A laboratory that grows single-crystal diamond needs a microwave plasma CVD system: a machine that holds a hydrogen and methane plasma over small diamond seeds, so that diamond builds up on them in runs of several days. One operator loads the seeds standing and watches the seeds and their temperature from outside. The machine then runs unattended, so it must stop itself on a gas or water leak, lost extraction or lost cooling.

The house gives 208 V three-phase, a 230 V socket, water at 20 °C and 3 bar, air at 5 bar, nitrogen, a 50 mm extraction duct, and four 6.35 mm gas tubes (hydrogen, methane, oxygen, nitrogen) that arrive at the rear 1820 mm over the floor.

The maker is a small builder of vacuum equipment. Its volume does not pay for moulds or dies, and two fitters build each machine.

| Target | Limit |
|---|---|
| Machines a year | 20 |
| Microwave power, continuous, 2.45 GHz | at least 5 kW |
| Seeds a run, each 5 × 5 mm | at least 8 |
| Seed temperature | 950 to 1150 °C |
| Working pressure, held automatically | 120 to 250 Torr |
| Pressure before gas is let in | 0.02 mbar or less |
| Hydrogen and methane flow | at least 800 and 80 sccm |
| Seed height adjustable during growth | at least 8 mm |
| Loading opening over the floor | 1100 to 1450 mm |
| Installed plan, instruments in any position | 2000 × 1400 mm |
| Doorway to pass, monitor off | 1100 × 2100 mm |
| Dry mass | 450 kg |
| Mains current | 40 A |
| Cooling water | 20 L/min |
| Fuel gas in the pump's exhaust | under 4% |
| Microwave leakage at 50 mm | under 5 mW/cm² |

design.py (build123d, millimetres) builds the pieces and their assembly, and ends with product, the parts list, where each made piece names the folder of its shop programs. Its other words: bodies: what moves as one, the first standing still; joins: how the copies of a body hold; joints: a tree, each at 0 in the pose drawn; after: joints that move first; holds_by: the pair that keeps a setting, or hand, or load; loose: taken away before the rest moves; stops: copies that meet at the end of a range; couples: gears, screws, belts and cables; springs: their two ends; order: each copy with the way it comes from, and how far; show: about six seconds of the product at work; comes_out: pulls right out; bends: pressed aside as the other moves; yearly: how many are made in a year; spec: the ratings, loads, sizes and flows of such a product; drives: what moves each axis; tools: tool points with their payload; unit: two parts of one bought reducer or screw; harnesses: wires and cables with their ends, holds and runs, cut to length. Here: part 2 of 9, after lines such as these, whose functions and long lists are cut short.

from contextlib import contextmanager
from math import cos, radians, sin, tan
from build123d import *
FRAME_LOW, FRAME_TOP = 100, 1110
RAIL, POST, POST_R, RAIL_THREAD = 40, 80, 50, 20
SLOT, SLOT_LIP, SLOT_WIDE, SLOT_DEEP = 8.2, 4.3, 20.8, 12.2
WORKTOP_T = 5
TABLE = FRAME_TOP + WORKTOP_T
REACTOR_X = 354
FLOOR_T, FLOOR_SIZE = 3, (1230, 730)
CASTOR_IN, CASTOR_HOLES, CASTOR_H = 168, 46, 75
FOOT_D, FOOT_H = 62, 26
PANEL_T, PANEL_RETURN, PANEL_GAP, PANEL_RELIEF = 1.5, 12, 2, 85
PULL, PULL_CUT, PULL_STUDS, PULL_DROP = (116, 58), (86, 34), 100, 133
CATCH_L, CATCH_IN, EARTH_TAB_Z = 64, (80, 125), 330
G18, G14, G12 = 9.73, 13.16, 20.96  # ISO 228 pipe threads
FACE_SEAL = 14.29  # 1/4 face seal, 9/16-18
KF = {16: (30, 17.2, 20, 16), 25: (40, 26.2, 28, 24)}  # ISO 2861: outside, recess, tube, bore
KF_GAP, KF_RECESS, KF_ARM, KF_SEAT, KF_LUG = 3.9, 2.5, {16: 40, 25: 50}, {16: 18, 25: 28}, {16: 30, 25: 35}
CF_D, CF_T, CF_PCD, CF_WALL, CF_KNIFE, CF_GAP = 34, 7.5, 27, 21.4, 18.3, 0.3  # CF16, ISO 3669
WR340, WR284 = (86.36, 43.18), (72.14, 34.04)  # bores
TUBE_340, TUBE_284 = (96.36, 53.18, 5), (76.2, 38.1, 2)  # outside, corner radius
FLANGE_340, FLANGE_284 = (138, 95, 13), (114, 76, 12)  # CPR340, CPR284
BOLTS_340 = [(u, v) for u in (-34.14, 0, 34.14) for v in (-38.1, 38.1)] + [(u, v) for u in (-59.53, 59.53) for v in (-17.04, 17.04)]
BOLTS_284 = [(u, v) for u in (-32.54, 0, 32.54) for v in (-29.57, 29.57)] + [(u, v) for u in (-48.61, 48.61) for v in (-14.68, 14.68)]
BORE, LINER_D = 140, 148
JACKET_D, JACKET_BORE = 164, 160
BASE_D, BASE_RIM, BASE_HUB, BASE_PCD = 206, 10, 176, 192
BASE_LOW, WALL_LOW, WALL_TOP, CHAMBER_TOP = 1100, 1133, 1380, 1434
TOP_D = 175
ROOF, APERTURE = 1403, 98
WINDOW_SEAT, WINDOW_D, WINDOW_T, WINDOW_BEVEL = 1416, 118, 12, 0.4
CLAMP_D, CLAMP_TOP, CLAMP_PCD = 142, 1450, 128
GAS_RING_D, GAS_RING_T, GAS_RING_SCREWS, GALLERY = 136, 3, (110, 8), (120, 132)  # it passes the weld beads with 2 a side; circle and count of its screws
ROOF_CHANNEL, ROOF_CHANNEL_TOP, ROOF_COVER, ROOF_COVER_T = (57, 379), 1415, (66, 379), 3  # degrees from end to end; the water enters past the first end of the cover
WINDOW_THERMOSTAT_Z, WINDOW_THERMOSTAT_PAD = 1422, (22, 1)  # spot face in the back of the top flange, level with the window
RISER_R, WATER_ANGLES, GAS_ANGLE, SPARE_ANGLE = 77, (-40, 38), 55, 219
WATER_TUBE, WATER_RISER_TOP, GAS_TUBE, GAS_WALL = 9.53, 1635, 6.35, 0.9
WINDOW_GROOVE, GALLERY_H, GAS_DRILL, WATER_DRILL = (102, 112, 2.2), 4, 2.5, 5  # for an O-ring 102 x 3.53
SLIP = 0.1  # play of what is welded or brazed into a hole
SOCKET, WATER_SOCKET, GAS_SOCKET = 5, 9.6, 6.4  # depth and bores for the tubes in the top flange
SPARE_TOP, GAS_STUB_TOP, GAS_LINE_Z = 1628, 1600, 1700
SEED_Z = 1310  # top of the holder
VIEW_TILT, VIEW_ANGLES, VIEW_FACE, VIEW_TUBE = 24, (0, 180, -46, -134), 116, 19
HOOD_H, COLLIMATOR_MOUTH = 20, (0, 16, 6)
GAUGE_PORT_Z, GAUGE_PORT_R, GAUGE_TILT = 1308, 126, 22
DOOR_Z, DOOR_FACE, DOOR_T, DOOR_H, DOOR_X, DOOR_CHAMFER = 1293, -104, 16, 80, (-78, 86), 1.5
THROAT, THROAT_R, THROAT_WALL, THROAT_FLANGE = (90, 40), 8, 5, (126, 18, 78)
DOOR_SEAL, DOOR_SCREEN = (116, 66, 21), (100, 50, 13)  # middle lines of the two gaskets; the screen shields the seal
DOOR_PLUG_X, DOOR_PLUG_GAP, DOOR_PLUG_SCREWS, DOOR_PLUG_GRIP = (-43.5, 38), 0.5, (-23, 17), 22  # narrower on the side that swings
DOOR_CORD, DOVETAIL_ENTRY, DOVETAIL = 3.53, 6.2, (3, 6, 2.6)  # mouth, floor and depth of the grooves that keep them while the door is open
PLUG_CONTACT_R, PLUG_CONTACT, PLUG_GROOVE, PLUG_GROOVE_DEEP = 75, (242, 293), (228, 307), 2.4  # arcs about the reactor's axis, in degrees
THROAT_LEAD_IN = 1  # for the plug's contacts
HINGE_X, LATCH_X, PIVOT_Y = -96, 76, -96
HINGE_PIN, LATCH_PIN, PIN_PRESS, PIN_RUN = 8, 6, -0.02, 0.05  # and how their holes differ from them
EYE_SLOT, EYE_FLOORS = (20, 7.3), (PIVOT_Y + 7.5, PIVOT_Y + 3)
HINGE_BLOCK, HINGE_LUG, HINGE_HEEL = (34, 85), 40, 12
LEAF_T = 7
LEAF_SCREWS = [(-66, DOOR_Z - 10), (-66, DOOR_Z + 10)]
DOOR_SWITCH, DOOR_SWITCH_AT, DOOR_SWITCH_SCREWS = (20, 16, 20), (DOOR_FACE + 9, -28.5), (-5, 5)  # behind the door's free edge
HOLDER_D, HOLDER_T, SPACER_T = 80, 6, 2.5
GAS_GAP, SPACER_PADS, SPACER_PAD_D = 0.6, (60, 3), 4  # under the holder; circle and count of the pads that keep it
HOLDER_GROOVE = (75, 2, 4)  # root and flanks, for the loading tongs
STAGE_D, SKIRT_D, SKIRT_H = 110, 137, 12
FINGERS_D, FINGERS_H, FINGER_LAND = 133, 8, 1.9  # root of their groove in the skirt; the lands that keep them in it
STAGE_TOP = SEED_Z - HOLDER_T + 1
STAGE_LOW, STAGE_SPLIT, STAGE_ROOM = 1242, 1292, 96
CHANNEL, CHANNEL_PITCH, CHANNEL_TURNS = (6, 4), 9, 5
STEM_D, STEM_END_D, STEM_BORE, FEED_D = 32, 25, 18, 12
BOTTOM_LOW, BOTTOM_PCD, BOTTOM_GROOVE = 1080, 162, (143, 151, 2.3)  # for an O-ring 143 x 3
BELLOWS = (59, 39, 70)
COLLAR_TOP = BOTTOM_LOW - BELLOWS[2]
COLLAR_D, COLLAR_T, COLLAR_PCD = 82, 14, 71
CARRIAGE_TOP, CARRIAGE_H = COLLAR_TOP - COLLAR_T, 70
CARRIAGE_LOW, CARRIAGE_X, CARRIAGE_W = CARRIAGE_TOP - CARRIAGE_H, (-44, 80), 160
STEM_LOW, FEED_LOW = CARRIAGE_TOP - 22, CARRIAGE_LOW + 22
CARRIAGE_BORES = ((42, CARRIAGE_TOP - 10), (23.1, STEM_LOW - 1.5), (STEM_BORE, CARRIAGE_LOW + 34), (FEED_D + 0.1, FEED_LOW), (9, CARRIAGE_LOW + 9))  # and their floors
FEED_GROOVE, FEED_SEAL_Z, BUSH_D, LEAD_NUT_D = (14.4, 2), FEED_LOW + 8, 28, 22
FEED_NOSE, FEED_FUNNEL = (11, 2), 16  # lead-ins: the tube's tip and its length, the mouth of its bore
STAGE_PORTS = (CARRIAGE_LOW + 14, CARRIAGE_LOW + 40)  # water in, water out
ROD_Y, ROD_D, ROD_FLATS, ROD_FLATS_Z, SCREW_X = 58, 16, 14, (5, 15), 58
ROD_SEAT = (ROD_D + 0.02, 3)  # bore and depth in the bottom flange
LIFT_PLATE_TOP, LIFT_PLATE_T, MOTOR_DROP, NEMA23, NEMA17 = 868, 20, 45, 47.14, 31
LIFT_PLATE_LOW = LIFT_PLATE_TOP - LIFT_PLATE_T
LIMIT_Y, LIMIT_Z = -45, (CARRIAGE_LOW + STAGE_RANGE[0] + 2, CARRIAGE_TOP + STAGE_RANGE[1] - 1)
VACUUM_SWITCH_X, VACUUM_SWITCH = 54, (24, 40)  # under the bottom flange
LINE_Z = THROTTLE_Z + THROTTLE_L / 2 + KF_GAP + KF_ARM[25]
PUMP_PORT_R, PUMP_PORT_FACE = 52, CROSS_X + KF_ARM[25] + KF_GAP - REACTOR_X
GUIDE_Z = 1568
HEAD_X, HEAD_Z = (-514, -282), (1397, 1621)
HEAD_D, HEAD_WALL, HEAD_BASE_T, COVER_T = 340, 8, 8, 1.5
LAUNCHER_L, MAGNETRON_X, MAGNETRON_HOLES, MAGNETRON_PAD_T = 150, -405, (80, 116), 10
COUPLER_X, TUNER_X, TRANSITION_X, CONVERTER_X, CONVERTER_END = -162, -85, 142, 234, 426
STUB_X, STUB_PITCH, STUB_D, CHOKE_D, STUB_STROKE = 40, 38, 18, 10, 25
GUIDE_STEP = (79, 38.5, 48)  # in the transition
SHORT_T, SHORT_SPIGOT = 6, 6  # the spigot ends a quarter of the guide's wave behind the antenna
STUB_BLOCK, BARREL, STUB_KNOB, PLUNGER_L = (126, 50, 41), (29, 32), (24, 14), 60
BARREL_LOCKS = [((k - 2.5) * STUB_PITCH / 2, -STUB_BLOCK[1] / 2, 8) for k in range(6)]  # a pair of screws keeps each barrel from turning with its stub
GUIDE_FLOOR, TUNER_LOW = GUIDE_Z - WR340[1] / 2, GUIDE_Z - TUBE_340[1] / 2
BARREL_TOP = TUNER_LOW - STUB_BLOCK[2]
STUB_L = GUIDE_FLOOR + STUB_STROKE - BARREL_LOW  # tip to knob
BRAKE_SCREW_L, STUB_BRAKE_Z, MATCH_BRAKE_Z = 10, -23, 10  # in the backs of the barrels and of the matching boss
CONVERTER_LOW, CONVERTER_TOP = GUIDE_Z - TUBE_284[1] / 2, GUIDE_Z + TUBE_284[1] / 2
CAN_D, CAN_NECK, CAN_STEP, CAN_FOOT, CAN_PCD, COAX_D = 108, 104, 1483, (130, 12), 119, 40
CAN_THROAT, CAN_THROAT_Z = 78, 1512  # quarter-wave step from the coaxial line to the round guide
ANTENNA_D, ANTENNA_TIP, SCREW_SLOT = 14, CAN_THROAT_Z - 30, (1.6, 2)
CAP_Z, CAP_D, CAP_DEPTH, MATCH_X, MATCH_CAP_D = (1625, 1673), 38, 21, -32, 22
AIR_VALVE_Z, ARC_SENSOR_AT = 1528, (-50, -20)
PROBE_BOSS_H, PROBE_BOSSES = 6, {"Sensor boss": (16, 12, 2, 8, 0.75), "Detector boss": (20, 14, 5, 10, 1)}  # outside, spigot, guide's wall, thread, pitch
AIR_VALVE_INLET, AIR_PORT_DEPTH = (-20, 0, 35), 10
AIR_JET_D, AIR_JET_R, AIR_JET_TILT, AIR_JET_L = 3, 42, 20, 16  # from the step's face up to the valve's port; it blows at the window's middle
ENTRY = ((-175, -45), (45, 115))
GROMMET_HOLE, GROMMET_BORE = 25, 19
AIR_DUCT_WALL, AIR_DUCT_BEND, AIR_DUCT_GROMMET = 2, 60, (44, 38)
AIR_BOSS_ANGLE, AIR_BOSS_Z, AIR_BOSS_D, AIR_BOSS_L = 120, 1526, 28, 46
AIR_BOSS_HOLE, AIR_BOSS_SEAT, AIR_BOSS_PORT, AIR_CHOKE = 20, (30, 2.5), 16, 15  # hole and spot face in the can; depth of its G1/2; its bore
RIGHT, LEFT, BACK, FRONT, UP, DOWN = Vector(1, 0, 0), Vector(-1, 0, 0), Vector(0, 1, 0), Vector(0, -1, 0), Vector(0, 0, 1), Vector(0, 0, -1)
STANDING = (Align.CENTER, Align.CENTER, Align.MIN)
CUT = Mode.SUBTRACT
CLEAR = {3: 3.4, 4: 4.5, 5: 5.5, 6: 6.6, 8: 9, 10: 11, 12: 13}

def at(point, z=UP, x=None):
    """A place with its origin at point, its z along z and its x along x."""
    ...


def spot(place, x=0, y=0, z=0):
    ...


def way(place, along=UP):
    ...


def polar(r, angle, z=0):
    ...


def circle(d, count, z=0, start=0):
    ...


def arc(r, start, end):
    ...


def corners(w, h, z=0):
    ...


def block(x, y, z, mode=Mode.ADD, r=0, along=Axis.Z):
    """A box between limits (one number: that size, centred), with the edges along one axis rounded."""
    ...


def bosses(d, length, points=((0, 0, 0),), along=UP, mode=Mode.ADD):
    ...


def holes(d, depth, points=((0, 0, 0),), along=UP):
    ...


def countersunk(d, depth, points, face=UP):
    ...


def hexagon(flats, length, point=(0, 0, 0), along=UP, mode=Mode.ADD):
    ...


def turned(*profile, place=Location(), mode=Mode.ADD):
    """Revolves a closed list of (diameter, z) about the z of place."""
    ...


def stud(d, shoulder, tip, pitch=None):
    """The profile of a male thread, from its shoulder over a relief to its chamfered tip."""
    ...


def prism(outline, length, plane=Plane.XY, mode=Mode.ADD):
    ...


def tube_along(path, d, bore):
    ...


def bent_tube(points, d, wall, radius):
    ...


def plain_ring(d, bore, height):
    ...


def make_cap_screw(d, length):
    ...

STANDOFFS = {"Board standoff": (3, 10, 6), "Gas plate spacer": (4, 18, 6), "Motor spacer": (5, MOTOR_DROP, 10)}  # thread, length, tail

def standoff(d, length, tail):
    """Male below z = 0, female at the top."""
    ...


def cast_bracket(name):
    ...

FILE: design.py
def make_gusset():
    return cast_bracket("Gusset")


def make_hammer_nut():
    """The face that bears under the lips lies on z = 0; the slot runs along x."""
    floor = SLOT_LIP - SLOT_DEEP
    with BuildPart() as nut:
        prism([(-9.5, 0), (-9.5, -2.5), (-7, -5), (7, -5), (9.5, -2.5), (9.5, 0)], 7.8, Plane.YZ.offset(-3.9))
        bosses(7.6, 2.2)
        holes(6, 8, [(0, 0, -5)])
        for s in (-1, 1):
            prism([(s * 3.2, -5), (s * 4.2, floor), (s * 5.2, floor), (s * 5.2, floor + 0.3), (s * 4.4, floor + 0.3), (s * 3.5, -5)], 5, Plane.YZ.offset(-2.5))
    return nut.part


def make_foot_stud():
    """Screwed right in, it lets the cabinet down on its castors."""
    with BuildPart() as spindle:
        turned((0, FOOT_H - 4), (40, FOOT_H - 4), (36, FOOT_H), (12, FOOT_H), (12, FRAME_LOW + 23), (10, FRAME_LOW + 24), (0, FRAME_LOW + 24))
        hexagon(19, 8, (0, 0, FOOT_H))
    return spindle.part


def make_foot_pad():
    with BuildPart() as pad:
        turned((0, 0), (FOOT_D, 0), (FOOT_D, 7), (44, FOOT_H - 4), (0, FOOT_H - 4))
        fillet(pad.edges().filter_by(GeomType.CIRCLE).sort_by(Axis.Z)[1], 6)
    return pad.part


def make_castor_fork():
    with BuildPart() as fork:
        block(62, 62, (-4, 0), r=6)
        holes(CLEAR[6], 4, corners(CASTOR_HOLES, CASTOR_HOLES), DOWN)
        bosses(50, 18, along=DOWN)
        for y in (-17, 20):
            prism([(-14, -17), (14, -17), (30, 22 - CASTOR_H), (24, 15 - CASTOR_H), (12, 15 - CASTOR_H)], 3, Plane.XZ.offset(-y))
        bosses(8, 40, [(20, -20, 25 - CASTOR_H)], BACK)
    return fork.part


def make_castor_wheel():
    with BuildPart() as wheel:
        turned((8.1, -16.5), (46, -16.5), (50, -14), (50, 14), (46, 16.5), (8.1, 16.5), place=at((20, 0, 25 - CASTOR_H), BACK))
    return wheel.part


def make_flush_pull():
    with BuildPart() as pull:
        block(*PULL, (0, 2.5), r=3)
        chamfer(pull.edges().group_by(Axis.Z)[-1], 1.5)
        block(PULL_CUT[0] - 1, PULL_CUT[1] - 1, (-14, 0), r=4)
        block(PULL_CUT[0] - 4, PULL_CUT[1] - 4, (-12.5, 0), CUT, r=3)
        block(PULL_CUT[0] - 6, (3 - PULL_CUT[1] / 2, 10), (0, 2.5), CUT, r=2)  # the lip above takes the fingers
        bosses(4, 8, [(-PULL_STUDS / 2, 0), (PULL_STUDS / 2, 0)], DOWN)
    return pull.part


def make_magnetic_catch():
    """Stands on a slot; its poles reach toward +x, over the panel's return."""
    with BuildPart() as catch:
        prism([(-10, 0), (7, 0), (7, 8), (RAIL / 2 - PANEL_T, 8), (RAIL / 2 - PANEL_T, 20), (-10, 20)], CATCH_L, Plane.XZ.offset(-CATCH_L / 2))
        holes(CLEAR[6], 5)
        holes(11, 15, [(0, 0, 5)])
    return catch.part


def make_panel_switch():
    """A catch with a contact inside; its lead leaves toward -x."""
    catch = make_magnetic_catch()
    with BuildPart() as switch:
        add(catch)
        bosses(8, 6, [(-10, 0, 12)], LEFT)
    return switch.part


def grommet(t, hole=GROMMET_HOLE, bore=GROMMET_BORE):
    with BuildPart() as ring:
        turned((bore, -2), (hole, -2), (hole + 3, 0), (hole, 0), (hole, t), (hole + 5, t), (hole + 3, t + 3), (bore, t + 3))
    return ring.part


def make_table_grommet():
    return grommet(WORKTOP_T)


def make_air_duct_grommet():
    return grommet(WORKTOP_T, *AIR_DUCT_GROMMET)


def make_gas_box_grommet():
    return grommet(PANEL_T)


def make_floor_grommet():
    return grommet(FLOOR_T)


def make_entry_grommet():
    (x0, x1), (y0, y1) = ENTRY
    with BuildPart() as ring:
        block((x0 - 6, x1 + 6), (y0 - 6, y1 + 6), (WORKTOP_T, WORKTOP_T + 6), r=26)
        block(*ENTRY, (0, WORKTOP_T), r=20)
        block((x0 - 2, x1 + 2), (y0 - 2, y1 + 2), (-2, 0), r=22)
        block((x0 + 3, x1 - 3), (y0 + 3, y1 - 3), 30, CUT, r=17)
    return ring.part


# ======== Vacuum and gas faces

def kf_end(size, length, place=Location()):
    """A KF flange (ISO 2861) whose face looks along the z of place, on a tube of that length."""
    d, recess, tube, bore = KF[size]
    turned((bore, -KF_RECESS), (recess, -KF_RECESS), (recess, 0), (d, 0), (d, -3), (tube, -3 - tan(radians(15)) * (d - tube) / 2), (tube, -length), (bore, -length), place=place)


def cf_face(bore, z=0):
    """The knife edge of a CF16 flange, from its bore to its rim."""
    return [(bore, z - 1.2), (CF_KNIFE - 0.4, z - 1.2), (CF_KNIFE, z - 0.65), (CF_WALL, z - 1.21), (CF_WALL, z), (CF_D, z)]


def face_seal_end(length, place=Location()):
    """A male 1/4 face seal whose bead looks along the z of place."""
    turned((4.6, -0.4), (6.6, -0.4), (7.5, 0), (8.2, 0), (9.1, -0.4), (12.2, -0.4), (12.2, -4.8), (FACE_SEAL, -4.8), (FACE_SEAL, -13), (12, -13), (12, -length), (4.6, -length), place=place)


# ======== Chamber: the pieces of the weldment share the reactor's axis and the floor as their datum

VIEWS = [at((0, 0, SEED_Z), polar(cos(radians(VIEW_TILT)), angle, sin(radians(VIEW_TILT))), UP) for angle in VIEW_ANGLES]
GAS_WAYS = [(polar(RISER_R, angle, CHAMBER_TOP - SOCKET + 1), polar(sum(GALLERY) / 4, angle, ROOF + GALLERY_H / 2)) for angle in (GAS_ANGLE, SPARE_ANGLE)]


def ported_wall(d, bore):
    with BuildPart() as wall:
        turned((bore, WALL_LOW), (d, WALL_LOW), (d, WALL_TOP), (bore, WALL_TOP), place=Rot(0, 0, 90))
        for view in VIEWS:
            holes(VIEW_TUBE + SLIP, VIEW_FACE, [view.position], way(view))
        holes(KF[25][2] + SLIP, d, [(0, 0, GAUGE_PORT_Z)], LEFT)
        with Locations((0, 0, DOOR_Z)):
            block(THROAT[0] + 2 * THROAT_WALL + SLIP, (-d, 0), THROAT[1] + 2 * THROAT_WALL + SLIP, CUT, r=THROAT_R + THROAT_WALL, along=Axis.Y)
    return wall.part


def make_chamber_liner():
    return ported_wall(LINER_D, BORE)


def make_water_jacket():
    return ported_wall(JACKET_D, JACKET_BORE)


def make_jacket_baffle():
    """Two of these lead the feed water to the foot of the jacket."""
    with BuildPart() as baffle:
        block((0, (JACKET_BORE - LINER_D) / 2 - 0.3), 3, (0, WALL_TOP - WALL_LOW - 25))
    return baffle.part


def make_base_flange():
    rim = TABLE + BASE_RIM
    with BuildPart() as flange:
        turned((BORE + 2, BASE_LOW), (BASE_HUB, BASE_LOW), (BASE_HUB, TABLE), (BASE_D, TABLE), (BASE_D, rim - 1), (BASE_D - 2, rim), (BASE_HUB, rim), (BASE_HUB, WALL_LOW - 1),
               (BASE_HUB - 2, WALL_LOW), (JACKET_BORE - 0.2, WALL_LOW), (JACKET_BORE - 0.2, WALL_LOW + 2), (LINER_D + 0.2, WALL_LOW + 2), (LINER_D + 0.2, WALL_LOW), (BORE, WALL_LOW), (BORE, BASE_LOW + 3))
        holes(CLEAR[6], BASE_RIM, circle(BASE_PCD, 6, TABLE))
        holes(6, 13, circle(BOTTOM_PCD, 8, BASE_LOW, 22.5))
    return flange.part


WINDOW_THERMOSTAT_AT = Vector(0, TOP_D / 2 - WINDOW_THERMOSTAT_PAD[1], WINDOW_THERMOSTAT_Z)
TOP_FLANGE_THREADS = [(5, 13, circle(CLAMP_PCD, 8, CHAMBER_TOP, 22.5), DOWN), (3, 7, circle(*GAS_RING_SCREWS, ROOF), UP), (4, 9, [WINDOW_THERMOSTAT_AT], FRONT)]


def make_top_flange():
    """All the jacket's water runs round its channel to the return riser, and cools the roof, the gas ring and the window's seal."""
    inner, outer, groove = *WINDOW_GROOVE[:2], WINDOW_SEAT - WINDOW_GROOVE[2]
    with BuildPart() as flange:
        turned((BORE, WALL_TOP), (TOP_D - 3, WALL_TOP),
               (TOP_D, WALL_TOP + 1.5), (TOP_D, CHAMBER_TOP - 3), (TOP_D - 6, CHAMBER_TOP), (WINDOW_D + 0.6, CHAMBER_TOP), (WINDOW_D + 0.6, WINDOW_SEAT), (outer, WINDOW_SEAT), (outer, groove), (inner, groove),
               (inner, WINDOW_SEAT), (APERTURE, WINDOW_SEAT), (APERTURE, ROOF), (GALLERY[0], ROOF), (GALLERY[0], ROOF + GALLERY_H), (GALLERY[1], ROOF + GALLERY_H), (GALLERY[1], ROOF), (BORE, ROOF))
        for thread in TOP_FLANGE_THREADS:
            holes(*thread)
        water = [polar(RISER_R, angle, CHAMBER_TOP) for angle in WATER_ANGLES]
        holes(WATER_SOCKET, SOCKET, water, DOWN)
        holes(WATER_DRILL, CHAMBER_TOP - WALL_TOP, water, DOWN)
        with BuildSketch(Plane.XY.offset(WALL_TOP)):
            SlotArc(arc(RISER_R, *ROOF_CHANNEL), (JACKET_BORE - LINER_D) / 2)
        extrude(amount=ROOF_CHANNEL_TOP - WALL_TOP, dir=UP, mode=CUT)
        for mouth, gallery in GAS_WAYS:
            holes(GAS_SOCKET, SOCKET, [(mouth.X, mouth.Y, CHAMBER_TOP)], DOWN)
            holes(GAS_DRILL, (gallery - mouth).length, [mouth], gallery - mouth)
        holes(*WINDOW_THERMOSTAT_PAD, [WINDOW_THERMOSTAT_AT], BACK)
    return flange.part


def make_roof_channel_cover():
    """Parts the channel from the jacket; it stands 2 proud, and centres the flange between the walls."""
    start, end = ROOF_COVER
    with BuildPart() as cover:
        with BuildSketch(Plane.XZ):
            with Locations((RISER_R, ROOF_COVER_T / 2)):
                Rectangle((JACKET_BORE - LINER_D) / 2 - 2 * SLIP, ROOF_COVER_T)
        revolve(axis=Axis.Z, revolution_arc=end - start)
    return cover.part


def make_view_port():
    """Lies along z, with the seeds at the origin; its inner end follows the chamber's bore."""
    upright = Vector(cos(radians(VIEW_TILT)), 0, sin(radians(VIEW_TILT)))
    with BuildPart() as port:
        turned(*cf_face(16, VIEW_FACE), (CF_D, VIEW_FACE - CF_T), (VIEW_TUBE, VIEW_FACE - CF_T), (VIEW_TUBE, BORE / 2), (16, BORE / 2))
        holes(BORE, BORE, along=upright)
        holes(4, CF_T, circle(CF_PCD, 6, VIEW_FACE, 30), DOWN)
    return port.part


def make_gauge_port():
    with BuildPart() as port:
        kf_end(25, GAUGE_PORT_R - BORE / 2 + 2)
        holes(BORE, BORE, [(-BORE / 2, 0, -GAUGE_PORT_R)], RIGHT)
    return port.part


def racetrack(middle, z=0):
    w, h, r = middle
    with BuildSketch(Plane.XY.offset(z)) as outline:
        RectangleRounded(w, h, r)
    return outline.sketch.wire()


def door_grooves():
    return [at((0, DOOR_FACE, 0), FRONT) * racetrack(middle) for middle in (DOOR_SEAL, DOOR_SCREEN)]


def make_door_throat():
    """Its origin is on the reactor's axis at the door's middle height."""
    w, t, h = THROAT_FLANGE
    back, (mouth, floor, deep), paths = DOOR_FACE + t, DOVETAIL, door_grooves()
    with BuildPart() as throat:
        block((HINGE_X - HINGE_HEEL, 0), (DOOR_FACE, back), HINGE_LUG)
        fillet(throat.edges().filter_by(Axis.Z).sort_by(lambda e: e.center().X + e.center().Y)[0], PIVOT_Y - DOOR_FACE)  # the square heel behind stops the door
        block((0, LATCH_X + 14), (DOOR_FACE, back), 24)
        block(w, (DOOR_FACE, back), h, r=4, along=Axis.Y)
        fillet(throat.edges().filter_by(Axis.Y).filter_by(lambda e: round(abs(e.center().X)) == w / 2 and abs(e.center().Z) < HINGE_LUG / 2 + 1), 6.5)  # roots of the lugs
        block(THROAT[0] + 2 * THROAT_WALL, (back, -40), THROAT[1] + 2 * THROAT_WALL, r=THROAT_R + THROAT_WALL, along=Axis.Y)
        holes(BORE, h, [(0, 0, -h / 2)])
        block(THROAT[0], (DOOR_FACE, 0), THROAT[1], CUT, r=THROAT_R, along=Axis.Y)
        chamfer(throat.faces().sort_by(Axis.Y)[0].inner_wires()[0].edges(), THROAT_LEAD_IN)
        for (_, high, _), path in zip((DOOR_SEAL, DOOR_SCREEN), paths):
            with BuildSketch(Plane(Pos(0, DOOR_FACE, -high / 2) * Plane.YZ.location)) as section:
                Polygon((0, -mouth / 2), (deep, -floor / 2), (deep, floor / 2), (0, mouth / 2), align=None)
            sweep(section.sketch, path, mode=CUT)
            holes(DOVETAIL_ENTRY, deep, [(0, DOOR_FACE, -high / 2)], BACK)  # where the cutter goes in
        with Locations((LATCH_X, 0)):
            block(EYE_SLOT[0], (DOOR_FACE, EYE_FLOORS[0]), EYE_SLOT[1], CUT, r=3.25, along=Axis.Y)  # for the swing bolt's eye
            block((0, 14), (DOOR_FACE, EYE_FLOORS[1]), EYE_SLOT[1], CUT)  # its shank stops on this floor
        for pin, x in ((HINGE_PIN, HINGE_X), (LATCH_PIN, LATCH_X)):
            holes(pin + PIN_PRESS, h, [(x, PIVOT_Y, -h / 2)])
        holes(3, 8, [(w / 2, DOOR_SWITCH_AT[0], DOOR_SWITCH_AT[1] + z) for z in DOOR_SWITCH_SCREWS], LEFT)
    return throat.part


def door_gasket(middle):
    path = racetrack(middle)
    with BuildPart() as gasket:
        tube_along(path, DOOR_CORD, 0)
    return gasket.part


def make_door_seal():
    return door_gasket(DOOR_SEAL)


def make_door_screen_gasket():
    return door_gasket(DOOR_SCREEN)


def make_door():
    with BuildPart() as door:
        block(DOOR_X, (-DOOR_T, 0), DOOR_H)
        fillet(door.edges().filter_by(Axis.Y).group_by(Axis.X)[-1], 14)
        block((LATCH_X, DOOR_X[1]), (-DOOR_T, 0), 7, CUT)  # fork for the swing bolt
        holes(7, DOOR_T, [(LATCH_X, 0, 0)], FRONT)
        chamfer(door.edges().group_by(Axis.Y)[0], DOOR_CHAMFER)
        holes(5, 11, [(x, -DOOR_T, z - DOOR_Z) for x, z in LEAF_SCREWS], BACK)
        holes(5, 11, [(x, 0, 0) for x in DOOR_PLUG_SCREWS], FRONT)
    return door.part


def make_door_plug():
    """Fills the throat up to the cavity's wall; contacts in dovetails along that edge carry the wall's current over the gaps above and below. Its origin is the throat's."""
    gap, (mouth, floor, _), (start, end) = DOOR_PLUG_GAP, DOVETAIL, PLUG_GROOVE
    root = THROAT[1] / 2 - gap - PLUG_GROOVE_DEEP
    with BuildPart() as plug:
        block(DOOR_PLUG_X, (DOOR_FACE, -50), THROAT[1] - 2 * gap, r=THROAT_R - gap, along=Axis.Y)
        holes(BORE + 2 * gap, THROAT[1], [(0, 0, -THROAT[1] / 2)])
        with BuildSketch(Plane(Rot(0, 0, start) * Plane.XZ.location)):
            with Locations((PLUG_CONTACT_R, root)):
                Polygon((-floor / 2, 0), (floor / 2, 0), (mouth / 2, DOVETAIL[2]), (-mouth / 2, DOVETAIL[2]), align=None)
            mirror(about=Plane.XZ)
        revolve(axis=Axis.Z, revolution_arc=end - start, mode=CUT)
        holes(CLEAR[5], DOOR_PLUG_GRIP, [(x, DOOR_FACE, 0) for x in DOOR_PLUG_SCREWS], BACK)
        holes(10, 30, [(x, DOOR_FACE + DOOR_PLUG_GRIP, 0) for x in DOOR_PLUG_SCREWS], BACK)
    return plug.part


def make_plug_contact():
    high, (start, end) = PLUG_GROOVE_DEEP + DOOR_PLUG_GAP + 0.2, PLUG_CONTACT
    with BuildPart() as contact:
        with BuildSketch(Plane(Rot(0, 0, start) * Plane.XZ.location)):
            with Locations((PLUG_CONTACT_R, 0)):
                SlotOverall(DOOR_CORD, high)
                SlotOverall(DOOR_CORD - 0.4, high - 0.4, mode=CUT)
        revolve(axis=Axis.Z, revolution_arc=end - start)
    return contact.part


def make_plug_screw():
    solid = make_cap_screw(5, 30)
    with BuildPart() as screw:
        add(solid)
        holes(1.3, 35, [(0, 0, -30)])
    return screw.part


def make_hinge_block():
    """Its origin is on the pin."""
    edge, front = DOOR_X[0] - HINGE_X, DOOR_FACE - DOOR_T - PIVOT_Y
    with BuildPart() as hinge:
        block((edge - HINGE_BLOCK[0], edge), (front - LEAF_T, 10), HINGE_BLOCK[1])
        block((0, edge + 22), (front - LEAF_T, front), 44, r=3, along=Axis.Y)
        fillet(hinge.edges().filter_by(Axis.Y).group_by(Axis.X)[1].sort_by(Axis.Z)[1:-1], 5.5)  # roots of the leaf
        block(2 * HINGE_BLOCK[0], (-HINGE_HEEL, 10), HINGE_LUG + 0.1, CUT)
        holes(HINGE_PIN + PIN_RUN, 100, [(0, 0, -50)])
        holes(CLEAR[5], LEAF_T, [(x - HINGE_X, front, z - DOOR_Z) for x, z in LEAF_SCREWS], FRONT)
    return hinge.part


def make_swing_bolt():
    with BuildPart() as bolt:
        Cylinder(7, 7)
        bosses(6, 50, along=FRONT)
        Cylinder(3.02, 7, mode=CUT)
    return bolt.part


def make_door_knob():
    with BuildPart() as knob:
        turned((6, 0), (16, 0), (16, 8), (38, 8), (42, 10), (42, 22), (38, 24), (6, 24))
        holes(8, 24, circle(46, 10))
    return knob.part


def make_door_switch():
    """Senses toward -y, 1 from the door's back; its lead leaves toward y."""
    w, t, high = DOOR_SWITCH
    with BuildPart() as switch:
        block(w, t, (0, high), r=2)
        holes(CLEAR[3], high, [(x, 0) for x in DOOR_SWITCH_SCREWS])
    return switch.part


WATER_RISES = (11, 0)  # degrees over the level, front and rear
WATER_HEADINGS = [Vector(cos(radians(rise)), 0, sin(radians(rise))) for rise in WATER_RISES]
RISER_FOOT = CHAMBER_TOP - SOCKET


def water_riser(heading):
    """Corners, diameter, wall and bend radius."""
    bend = Vector(0, 0, WATER_RISER_TOP - RISER_FOOT)
    return [(0, 0, 0), bend, bend + heading * 32], WATER_TUBE, 1, 15


def make_return_riser():
    return bent_tube(*water_riser(WATER_HEADINGS[0]))


def make_feed_riser():
    return bent_tube(*water_riser(WATER_HEADINGS[1]))


def make_gas_inlet_tube():
    return plain_ring(GAS_TUBE, GAS_TUBE - 2 * GAS_WALL, GAS_STUB_TOP - RISER_FOOT)


def make_spare_inlet_tube():
    return plain_ring(GAS_TUBE, GAS_TUBE - 2 * GAS_WALL, SPARE_TOP - RISER_FOOT)


def make_gas_ring():
    """Spreads the gas, and lies flat on the cooled roof."""
    with BuildPart() as ring:
        turned((APERTURE, 0), (GAS_RING_D, 0), (GAS_RING_D, GAS_RING_T), (APERTURE, GAS_RING_T))
        holes(1, GAS_RING_T, circle(sum(GALLERY) / 2, 24, start=7.5))
        countersunk(3, GAS_RING_T, circle(*GAS_RING_SCREWS), DOWN)
    return ring.part


def make_quartz_window():
    with BuildPart() as window:
        Cylinder(WINDOW_D / 2, WINDOW_T, align=STANDING)
        chamfer(window.edges().filter_by(GeomType.CIRCLE), WINDOW_BEVEL)
    return window.part


def make_window_seat_ring():
    return plain_ring(WINDOW_D + 0.2, 112.4, 0.5)


def make_window_cushion():
    return plain_ring(WINDOW_D + 0.2, 104, 1)


def make_window_clamp():
    high, spigot = CLAMP_TOP - CHAMBER_TOP, WINDOW_SEAT + WINDOW_T + 1.5 - CHAMBER_TOP
    with BuildPart() as ring:
        turned((APERTURE, spigot), (WINDOW_D + 0.4, spigot), (WINDOW_D + 0.4, 0), (CLAMP_D, 0), (CLAMP_D, high - 1), (CLAMP_D - 2, high), (CAN_NECK + 0.1, high), (CAN_NECK + 0.1, high - 2), (APERTURE, high - 2))
        with Locations(*circle(CLAMP_PCD, 8, high, 22.5)):
            CounterBoreHole(CLEAR[5] / 2, 4.75, 6, high)
        holes(4, 11, circle(CAN_PCD, 8, high), DOWN)
    return ring.part


def make_viewport():
    """Its sealing face lies on z = 0 and looks up."""
    with BuildPart() as flange:
        turned(*cf_face(12), (CF_D, -CF_T), (19, -CF_T), (19, -10.5), (12, -10.5), (12, -9), (15, -9), (15, -7), (12, -7))
        holes(4.4, CF_T, circle(CF_PCD, 6, start=30), DOWN)
    return flange.part


def make_viewport_pane():
    with BuildPart() as pane:
        bosses(15, 2, [(0, 0, -9)])
    return pane.part


def make_copper_gasket():
    bitten = [(16.2, 1), (CF_KNIFE - 0.15, 1), (CF_KNIFE, 0.65 + CF_GAP / 2), (CF_KNIFE + 1.1, 1), (CF_WALL - 0.15, 1)]
    with BuildPart() as gasket:
        turned(*bitten, *[(d, -z) for d, z in bitten[::-1]])
    return gasket.part


def make_viewport_hood():
    """Its narrow hole, M12 x 1 for optics, is a choke for microwaves."""
    with BuildPart() as hood:
        turned((CF_D + 0.1, 0), (40, 0), (40, HOOD_H - 3), (36, HOOD_H), (12, HOOD_H), (12, CF_T + 4), (CF_D + 0.1, CF_T + 4))
        holes(3, 20, [(0, 0, 4)], RIGHT)
    return hood.part


def make_collimator():
    with BuildPart() as collimator:
        block(14, 14, (0, 12), r=2)
        bosses(12, 6, along=DOWN)
        bosses(6.35, 9, [COLLIMATOR_MOUTH], FRONT)  # SMA 905
        holes(8, 5, [(0, 0, -6)])  # before the lens
    return collimator.part


def make_pirani_gauge():
    with BuildPart() as gauge:
        kf_end(16, 24)
        turned((0, -22), (34, -22), (42, -28), (42, -81), (36, -85), (0, -85))
        bosses(11, 46, [(0, 0, -46)], RIGHT)  # socket
    return gauge.part


# ======== Stage and lift

def make_stage_body():
    high = STAGE_SPLIT - STAGE_LOW
    with BuildPart() as body:
        turned((STEM_BORE, 3), (STEM_D + 0.1, 3), (STEM_D + 0.1, 0), (SKIRT_D, 0), (SKIRT_D, FINGER_LAND), (FINGERS_D, FINGER_LAND), (FINGERS_D, SKIRT_H - FINGER_LAND),
               (SKIRT_D, SKIRT_H - FINGER_LAND), (SKIRT_D, SKIRT_H), (STAGE_D, SKIRT_H), (STAGE_D, high), (STAGE_ROOM, high), (STAGE_ROOM, high - 14), (STEM_BORE, high - 14))
        holes(6, SKIRT_H, circle((STAGE_D + FINGERS_D) / 2, 24))  # the gas leaves through these; microwaves cannot
    return body.part


def stage_channel():
    """The middle line of the water's spiral, in half circles from the axis outward."""
    ends = [0] + [s * turn * CHANNEL_PITCH for turn in range(1, CHANNEL_TURNS + 1) for s in (1, -1)]
    with BuildLine(mode=Mode.PRIVATE) as spiral:
        for a, b in zip(ends, ends[1:]):
            ThreePointArc((a, 0), ((a + b) / 2, (a - b) / 2), (b, 0))
    return spiral.wire()


def make_stage_cap():
    high, spiral = STAGE_TOP - STAGE_SPLIT, stage_channel()
    with BuildPart() as cap:
        turned((0, 0), (STAGE_D, 0), (STAGE_D, high - 2), (STAGE_D - 4, high), (HOLDER_D + 0.6, high), (HOLDER_D + 0.6, high - SPACER_T - 1), (0, high - SPACER_T - 1))
        with BuildSketch():
            SlotArc(spiral, CHANNEL[0])
        extrude(amount=CHANNEL[1], dir=UP, mode=CUT)
    return cap.part


def make_stage_baffle():
    """Closes the cap's channel; the water returns round its rim."""
    with BuildPart() as baffle:
        turned((FEED_D + 0.1, 0), (STAGE_ROOM - 0.1, 0), (STAGE_ROOM - 0.1, 2), (FEED_D + 0.1, 2))
        holes(16, 2, circle(STAGE_ROOM + 4, 10))
    return baffle.part


def make_feed_tube():
    length, (tip, nose) = STAGE_SPLIT - FEED_LOW - 1, FEED_NOSE
    with BuildPart() as tube:
        turned((FEED_D - 2, 0), (tip, 0), (FEED_D, nose), (FEED_D, length), (FEED_D - 2, length))
    return tube.part


def make_stage_stem():
    """Its shoulder lies on z = 0; M25 x 1.5 below the collar."""
    top, end = STAGE_LOW + 3 - COLLAR_TOP, STEM_LOW - COLLAR_TOP
    with BuildPart() as stem:
        turned((STEM_BORE, end), (23, end), (23, -COLLAR_T - 9), (STEM_END_D, -COLLAR_T - 8), (STEM_END_D, 0), (STEM_D, 0), (STEM_D, top), (STEM_BORE, top))
    return stem.part


def make_contact_fingers():
    with BuildPart() as strip:
        turned((FINGERS_D, FINGERS_H), (FINGERS_D, 6), (BORE - 0.2, 2.5), (FINGERS_D + 2, 0), (FINGERS_D + 2.6, 0), (BORE + 0.4, 2.5), (FINGERS_D + 0.6, 6.1), (FINGERS_D + 0.6, FINGERS_H))
        with PolarLocations(BORE / 2, 36, 5):
            Box(8, 1, 6, align=STANDING, mode=CUT)
    return strip.part


def make_holder_spacer():
    """The holder stands on its pads."""
    with BuildPart() as disc:
        bosses(HOLDER_D, SPACER_T - GAS_GAP)
        bosses(SPACER_PAD_D, SPACER_T, circle(*SPACER_PADS))
    return disc.part


SEED_POCKETS = [(x, y) for x in (-15, 0, 15) for y in (-15, 0, 15)]


def make_seed_holder():
    root, low, high = HOLDER_GROOVE
    with BuildPart() as holder:
        turned((0, 0), (HOLDER_D, 0), (HOLDER_D, low), (root, low), (root, high), (HOLDER_D, high), (HOLDER_D, HOLDER_T - 1), (HOLDER_D - 2, HOLDER_T), (0, HOLDER_T))
        with Locations(*SEED_POCKETS):
            block(6, 6, (HOLDER_T - 1, HOLDER_T), CUT, r=1)
    return holder.part


def make_diamond_seed():
    with BuildPart() as seed:
        Box(5, 5, 0.8, align=STANDING)
    return seed.part


def make_bottom_flange():
    high, (inner, outer, deep) = BASE_LOW - BOTTOM_LOW, BOTTOM_GROOVE
    with BuildPart() as flange:
        turned((36, 0), (BASE_HUB, 0), (BASE_HUB, high), (outer, high), (outer, high - deep), (inner, high - deep), (inner, high), (BORE - 0.2, high), (BORE - 0.2, high + 4), (36, high + 4))
        holes(CLEAR[6], high, circle(BOTTOM_PCD, 8, start=22.5))
        holes(KF[25][2] + SLIP, high + 4, [(-PUMP_PORT_R, 0)])  # the elbow is welded from the inside
        holes(*ROD_SEAT, [(0, -ROD_Y), (0, ROD_Y)])
        holes(8, 15, [(0, y, ROD_SEAT[1]) for y in (-ROD_Y, ROD_Y)])
        holes(G18, 11, [(VACUUM_SWITCH_X, 0)])
        holes(4, high + 4, [(VACUUM_SWITCH_X, 0)])
    return flange.part


def make_vacuum_switch():
    """Closes only once the air presses the door onto its gaskets; its lead leaves toward x."""
    d, length = VACUUM_SWITCH
    with BuildPart() as switch:
        turned((0, -7), (G18, -7), (G18, 0), (18, 0), (18, 8), (d, 8), (d, length), (0, length))
        hexagon(19, 8)
    return switch.part


def make_pump_elbow():
    drop = LINE_Z - BASE_LOW - 4
    return bent_tube([(0, 0, 0), (0, 0, drop), (PUMP_PORT_FACE + PUMP_PORT_R + 20, 0, drop)], KF[25][2], 2, 42)


def make_pump_port_flange():
    with BuildPart() as flange:
        kf_end(25, 20)
    return flange.part


def make_stage_bellows():
    """BELLOWS_FOLDS pairs of diaphragms, welded at their edges, to the bottom flange and to the collar."""
    return plain_ring(*BELLOWS)  # its envelope at the fitted length


def make_bellows_collar():
    with BuildPart() as collar:
        turned((STEM_END_D + 0.1, 0), (COLLAR_D, 0), (COLLAR_D, COLLAR_T), (30.2, COLLAR_T), (30.2, COLLAR_T - 1.5), (STEM_END_D + 0.1, COLLAR_T - 1.5))
        holes(CLEAR[4], COLLAR_T, circle(COLLAR_PCD, 4, start=45))
    return collar.part


def make_stem_nut():
    with BuildPart() as nut:
        turned((STEM_END_D, 0), (38, 0), (38, 5), (32, 7), (STEM_END_D, 7))
        with PolarLocations(19, 4):
            Box(4, 5, 7, align=STANDING, mode=CUT)
    return nut.part


def make_lift_carriage():
    """Also the stage's water block: in by the feed tube, out round it."""
    top = [(0, 0, CARRIAGE_H)]
    with BuildPart() as carriage:
        block(CARRIAGE_X, CARRIAGE_W, (0, CARRIAGE_H), r=20)
        for d, floor in CARRIAGE_BORES:
            holes(d, CARRIAGE_TOP - floor, top, DOWN)
        turned((0, 0), (FEED_FUNNEL, 0), (0, -FEED_FUNNEL / 2), place=Pos(0, 0, CARRIAGE_BORES[2][1] - CARRIAGE_LOW), mode=CUT)
        holes(*FEED_GROOVE, [(0, 0, FEED_SEAL_Z - FEED_GROOVE[1] / 2 - CARRIAGE_LOW)])  # its O-ring parts the feed from the return
        ports = [(CARRIAGE_X[0], 0, z - CARRIAGE_LOW) for z in STAGE_PORTS]
        holes(G14, 14, ports, RIGHT)
        holes(8, -CARRIAGE_X[0], ports, RIGHT)
        holes(BUSH_D, CARRIAGE_H, [(0, -ROD_Y), (0, ROD_Y)])
        for out in (FRONT, BACK):
            holes(4, BUSH_D, [out * ROD_Y + UP * CARRIAGE_H / 2], out)
        holes(LEAD_NUT_D + 0.1, CARRIAGE_H, [(SCREW_X, 0)])
        holes(4, 13, [p + Vector(SCREW_X, 0) for p in circle(32, 4, start=45)])
        holes(4, 14, circle(COLLAR_PCD, 4, CARRIAGE_H, 45), DOWN)
    return carriage.part

def make_ball_bush():
    return plain_ring(BUSH_D, ROD_D + 0.04, CARRIAGE_H)


def make_guide_rod():
    length = BOTTOM_LOW + ROD_SEAT[1] - LIFT_PLATE_TOP + 2
    with BuildPart() as rod:
        turned((0, 0), (ROD_D - 2, 0), (ROD_D, 1), (ROD_D, length), *stud(8, length, length + 11), (0, length + 11))
        holes(8, 16)
        for s in (-1, 1):
            block((s * ROD_FLATS / 2, s * ROD_D), ROD_D, ROD_FLATS_Z, CUT)  # spanner flats
    return rod.part


def make_stop_collar():
    with BuildPart() as collar:
        turned((ROD_D, 0), (30, 0), (30, 11), (ROD_D, 11))
        block((0, 15), 1.5, (0, 11), CUT)
        holes(4, 15, [(11.5, 0, 5.5)], BACK)
        holes(CLEAR[4], 5, [(11.5, 0, 5.5)], FRONT)
        holes(7.6, 10, [(11.5, -5, 5.5)], FRONT)
    return collar.part


def make_lift_plate():
    top, screw = LIFT_PLATE_T, Vector(SCREW_X, 0)
    with BuildPart() as plate:
        block((-20, CARRIAGE_X[1] + 10), CARRIAGE_W - 10, (0, top), r=5)
        holes(CLEAR[8], top, [(0, -ROD_Y), (0, ROD_Y)])
        holes(ROD_D + 0.05, 2, [(0, -ROD_Y, top), (0, ROD_Y, top)], DOWN)
        holes(19, top, [screw])
        holes(22, 14, [screw + UP * top], DOWN)  # two bearings 608
        holes(3, 9, [screw + p for p in circle(32, 4, top)], DOWN)
        holes(5, 13, [screw + p for p in corners(NEMA23, NEMA23)])
        holes(4, 11, [(CARRIAGE_X[1] + 10, LIMIT_Y + y, top / 2) for y in (-9, 9)], LEFT)
    return plate.part


def make_bearing_cap():
    with BuildPart() as cap:
        turned((19, 0), (40, 0), (40, 4), (19, 4))
        holes(CLEAR[3], 4, circle(32, 4))
    return cap.part


def make_bearing_inner_ring():
    return plain_ring(12.5, 8, 7)


def make_bearing_outer_ring():
    return plain_ring(22, 12.6, 7)


def make_lead_screw():
    """Its shoulder lies on z = 0."""
    with BuildPart() as screw:
        turned((0, -41), (6.35, -41), (6.35, -25), (8, -25), (8, 0), (12, 0), (12, 99), (10, 100), (0, 100))
        block((2.7, 4), 8, (-41, -27), CUT)  # flat for the coupling's screw
    return screw.part


def make_lead_nut():
    with BuildPart() as nut:
        turned((12.1, -6), (42, -6), (42, 0), (LEAD_NUT_D, 0), (LEAD_NUT_D, 24), (12.1, 24))
        holes(CLEAR[4], 6, circle(32, 4, start=45), DOWN)
    return nut.part


def make_lift_coupling():
    with BuildPart() as coupling:
        turned((8, 0), (25, 0), (25, 10), (22, 10), (22, 20), (25, 20), (25, 30), (6.35, 30), (6.35, 15), (8, 15))
        holes(4, 25, [(0, 0, 5), (0, 0, 25)], RIGHT)
    return coupling.part


def make_lift_motor():
    with BuildPart() as motor:
        block(56.4, 56.4, (-56, 0), r=4)
        with Locations(*corners(56.4, 56.4)):
            block(20, 20, (-56, -5), CUT, r=5)
        bosses(38.1, 1.6)
        holes(5.1, 5, corners(NEMA23, NEMA23), DOWN)
        holes(8.1, 22, [(0, 0, 1.6)], DOWN)
        block(16, (-36, -28), (-54, -46))  # socket
    return motor.part


def make_lift_motor_shaft():
    with BuildPart() as shaft:
        bosses(8, 41.3, [(0, 0, -20.3)])
        block((3.5, 4), 8, (6, 21), CUT)
    return shaft.part


def make_motor_spacer():
    return standoff(*STANDOFFS["Motor spacer"])


def make_limit_bracket():
    with BuildPart() as plate:
        block(32, (0, LIMIT_Z[1] + 14 - LIFT_PLATE_LOW), (0, 4), r=3)
        holes(CLEAR[4], 4, [(-9, LIFT_PLATE_T / 2), (9, LIFT_PLATE_T / 2)])
        holes(8, 4, [(0, z - LIFT_PLATE_LOW) for z in LIMIT_Z])
    return plate.part


def make_limit_sensor():
    with BuildPart() as sensor:
        turned((0, -13), (8, -13), (8, 22), (7, 22), (7, 37), (0, 37))
        hexagon(13, 4)
    return sensor.part


# ======== Microwave path: guides and flanges lie along z, with the broad wall across x

def on_guide(x):
    return at((x, 0, GUIDE_Z), RIGHT, BACK)


def guide_tube(outside, bore, length):
    block(outside[0], outside[1], (0, length), r=outside[2])
    block(*bore, (0, length), CUT)


def guide_flange(size, bolts, z=0, hole=CLEAR[6]):
    block(size[0], size[1], (z, z + size[2]), r=9)
    holes(hole, size[2], [(u, v, z) for u, v in bolts])


def socket_flange(size, bolts, tube, hole):
    with BuildPart() as flange:
        guide_flange(size, bolts, hole=hole)
        block(tube[0] + SLIP, tube[1] + SLIP, (0, size[2]), CUT, r=tube[2])
    return flange.part


def make_large_guide_flange():
    return socket_flange(FLANGE_340, BOLTS_340, TUBE_340, CLEAR[6])  # CPR340


def make_tapped_guide_flange():
    return socket_flange(FLANGE_340, BOLTS_340, TUBE_340, 6)  # CPR340


def make_small_guide_flange():
    return socket_flange(FLANGE_284, BOLTS_284, TUBE_284, 6)  # CPR284, tapped


LAUNCHER_X = HEAD_X[1] - HEAD_WALL - LAUNCHER_L
DETECTOR_X = (COUPLER_X + TUNER_X) / 2
STUBS = [STUB_X + k * STUB_PITCH for k in (-1, 0, 1)]


def make_launcher_tube():
    with BuildPart() as tube:
        guide_tube(TUBE_340, WR340, LAUNCHER_L)
        holes(36, TUBE_340[1], [(0, 0, MAGNETRON_X - LAUNCHER_X)], FRONT)
    return tube.part


def make_launcher_short():
    with BuildPart() as plate:
        block(*TUBE_340[:2], (0, SHORT_T), r=TUBE_340[2])
    return plate.part


def make_converter_short():
    with BuildPart() as plug:
        block(*TUBE_284[:2], (0, SHORT_T), r=TUBE_284[2])
        block(WR284[0] - SLIP, WR284[1] - SLIP, (-SHORT_SPIGOT, 0), r=0.5)
    return plug.part


def make_magnetron_pad():
    with BuildPart() as pad:
        block(100, 132, (0, MAGNETRON_PAD_T), r=6)
        holes(36, MAGNETRON_PAD_T)
        holes(5, MAGNETRON_PAD_T, corners(*MAGNETRON_HOLES))
    return pad.part


def make_coupler_tube():
    with BuildPart() as tube:
        guide_tube(TUBE_340, WR340, TUNER_X - COUPLER_X)
        holes(PROBE_BOSSES["Detector boss"][1] + SLIP, TUBE_340[1], [(0, 0, DETECTOR_X - COUPLER_X)], FRONT)
    return tube.part


def probe_boss(name):
    d, spigot, wall, thread, _ = PROBE_BOSSES[name]
    with BuildPart() as boss:
        turned((thread, -wall), (spigot, -wall), (spigot, 0), (d, 0), (d, PROBE_BOSS_H), (thread, PROBE_BOSS_H))
    return boss.part


def make_sensor_boss():
    return probe_boss("Sensor boss")


def make_detector_boss():
    return probe_boss("Detector boss")


def make_power_detector():
    """A loop along the guide, ended in 50 ohms on one side and in the diode on the other: it reads only the returning wave."""
    with BuildPart() as detector:
        turned((0, -8), (10, -8), (10, 9), (16, 9), (16, 36), (11, 36), (11, 56), (0, 56))
        with Locations(at((0, 0, -8), BACK)):
            Torus(3, 0.5)
        bosses(7, 18, [(0, 0, 27)], FRONT)  # termination
        bosses(11, 34, [(0, 0, 49)], RIGHT)
        bosses(6.35, 8, [(26, 0, 49)])  # SMA
    return detector.part


def make_detector_nut():
    """Locks the loop once it is turned to its best directivity."""
    with BuildPart() as nut:
        hexagon(17, 7)
        holes(10, 7)
    return nut.part


def make_tuner_tube():
    with BuildPart() as tube:
        guide_tube(TUBE_340, WR340, TRANSITION_X - TUNER_X)
        holes(STUB_D + 1, TUBE_340[1], [(0, 0, x - TUNER_X) for x in STUBS], FRONT)
    return tube.part


def make_stub_block():
    length, width, high = STUB_BLOCK
    with BuildPart() as body:
        block(length, width, (0, high), r=3)
        holes(STUB_D + 1, high, [(x - STUB_X, 0) for x in STUBS])
        holes(24, 15, [(x - STUB_X, 0) for x in STUBS])  # M24 x 1.5
        holes(3, 22, BARREL_LOCKS, BACK)
    return body.part


def make_stub_barrel():
    d, length = BARREL
    floor = GUIDE_FLOOR - PLUNGER_L - BARREL_TOP  # stops the stub flush with the guide's wall
    with BuildPart() as barrel:
        turned((8, -length), (d - 6, -length), (d, 3 - length), (d, 0), *stud(24, 0, 10, 1.5), (STUB_D + 0.1, 10), (STUB_D + 0.1, floor), (8, floor))
        holes(4, d, [(0, 0, STUB_BRAKE_Z)], BACK)
    return barrel.part


def make_brake_screw():
    """Its nylon tip, on z = 0, bears on a thread or a bush without marking it: it takes out the play and keeps the setting."""
    with BuildPart() as screw:
        turned((0, 0), (2, 0), (2, 1), (3.2, 1), (4, 1.4), (4, BRAKE_SCREW_L), (0, BRAKE_SCREW_L))
        hexagon(2, 2.5, (0, 0, BRAKE_SCREW_L), DOWN, CUT)
    return screw.part


def make_tuning_stub():
    """Its tip lies on z = 0; the groove is the choke."""
    with BuildPart() as stub:
        turned((0, -STUB_L - 10), (6, -STUB_L - 10), (6, -STUB_L), *stud(8, -PLUNGER_L, -STUB_L)[-2::-1], (STUB_D, -PLUNGER_L), (STUB_D, -48), (CHOKE_D, -48), (CHOKE_D, -36), (STUB_D, -36), (STUB_D, 0), (0, 0))
        fillet(stub.edges().filter_by(GeomType.CIRCLE).sort_by(Axis.Z)[-1], 4)
    return stub.part


def make_stub_knob():
    """Its rim is knurled."""
    d, high = STUB_KNOB
    with BuildPart() as knob:
        turned((0, -high), (d - 2, -high), (d, 1 - high), (d, -1), (d - 2, 0), (6.05, 0), (6.05, -10.5), (0, -10.5))
        holes(3, d, [(0, 0, -5)], BACK)
    return knob.part


def make_transition():
    """WR340 to WR284, with a quarter-wave step."""
    length = CONVERTER_X - TRANSITION_X
    with BuildPart() as body:
        block(85, 43, (0, length), r=3)
        guide_flange(FLANGE_340, BOLTS_340)
        guide_flange(FLANGE_284, BOLTS_284, length - FLANGE_284[2])
        block(*WR284, (0, length), CUT, r=0.5)
        block(*GUIDE_STEP[:2], (0, GUIDE_STEP[2]), CUT, r=5.5)
    return body.part


def make_converter_tube():
    axis = REACTOR_X - CONVERTER_X
    with BuildPart() as tube:
        guide_tube(TUBE_284, WR284, CONVERTER_END - SHORT_T - CONVERTER_X)
        holes(COAX_D + 6 + SLIP, TUBE_284[1], [(0, 0, axis)], FRONT)
        holes(20 + SLIP, TUBE_284[1], [(0, 0, axis)], BACK)
        holes(12 + SLIP, TUBE_284[1], [(0, 0, axis + MATCH_X)], BACK)
        holes(PROBE_BOSSES["Sensor boss"][1] + SLIP, TUBE_284[1], [(ARC_SENSOR_AT[1], 0, axis + ARC_SENSOR_AT[0])], BACK)
    return tube.part


def make_converter_rib():
    with BuildPart() as rib:
        block(3, 6, (0, CONVERTER_END - CONVERTER_X - FLANGE_284[2] - 26))
    return rib.part


AIR_JET = at((AIR_JET_R, 0, CAN_THROAT_Z - CLAMP_TOP)) * Rot(0, AIR_JET_TILT, 0)
AIR_OUTLET = at(polar(CAN_D / 2, AIR_BOSS_ANGLE, AIR_BOSS_Z - CLAMP_TOP), polar(1, AIR_BOSS_ANGLE), DOWN)


def make_converter_can():
    """The round guide for TM01; its foot lies on z = 0."""
    top, step_z, throat_z, (foot, foot_t) = CONVERTER_LOW - CLAMP_TOP, CAN_STEP - CLAMP_TOP, CAN_THROAT_Z - CLAMP_TOP, CAN_FOOT
    with BuildPart() as can:
        turned((APERTURE, -1.5), (CAN_NECK, -1.5), (CAN_NECK, 0), (foot, 0), (foot, foot_t - 1), (foot - 2, foot_t), (CAN_NECK, foot_t), (CAN_NECK, step_z), (CAN_D, step_z), (CAN_D, top - 9),
               (CAN_D - 2, top - 9), (CAN_D - 2, top - 6), (CAN_D, top - 6), (CAN_D, top), (COAX_D + 6, top), (COAX_D + 6, top + 2), (COAX_D, top + 2), (COAX_D, top - 6),
               (CAN_THROAT, top - 6), (CAN_THROAT, throat_z), (APERTURE, throat_z))
        holes(CLEAR[4], foot_t, circle(CAN_PCD, 8))
        holes(G18, AIR_PORT_DEPTH, [(CAN_D / 2, 0, AIR_VALVE_Z - CLAMP_TOP)], LEFT)
        holes(AIR_JET_D, AIR_JET_L + 1, [spot(AIR_JET, z=-1)], way(AIR_JET))
        with Locations(AIR_OUTLET):
            CounterBoreHole(AIR_BOSS_HOLE / 2, AIR_BOSS_SEAT[0] / 2, AIR_BOSS_SEAT[1], AIR_BOSS_HOLE)
    return can.part


def make_air_outlet_boss():
    """The window's warm air leaves through its bore, which is a choke for microwaves."""
    spigot, length = AIR_BOSS_HOLE - SLIP, AIR_BOSS_L
    with BuildPart() as boss:
        turned((AIR_CHOKE, -2), (spigot, -2), (spigot, 0), (AIR_BOSS_D, 0), (AIR_BOSS_D, length), (G12, length), (G12, length - AIR_BOSS_PORT), (AIR_CHOKE, length - AIR_BOSS_PORT))
    return boss.part


BOSS_TOP = CAP_Z[0] + 15 - CONVERTER_TOP


def make_antenna_boss():
    with BuildPart() as boss:
        turned((ANTENNA_D + 0.05, -2), (20, -2), (20, 0), (44, 0), (44, 14), (28, 26), (28, BOSS_TOP - 16), *stud(24, BOSS_TOP - 16, BOSS_TOP, 1.5), (ANTENNA_D + 0.05, BOSS_TOP))
    return boss.part
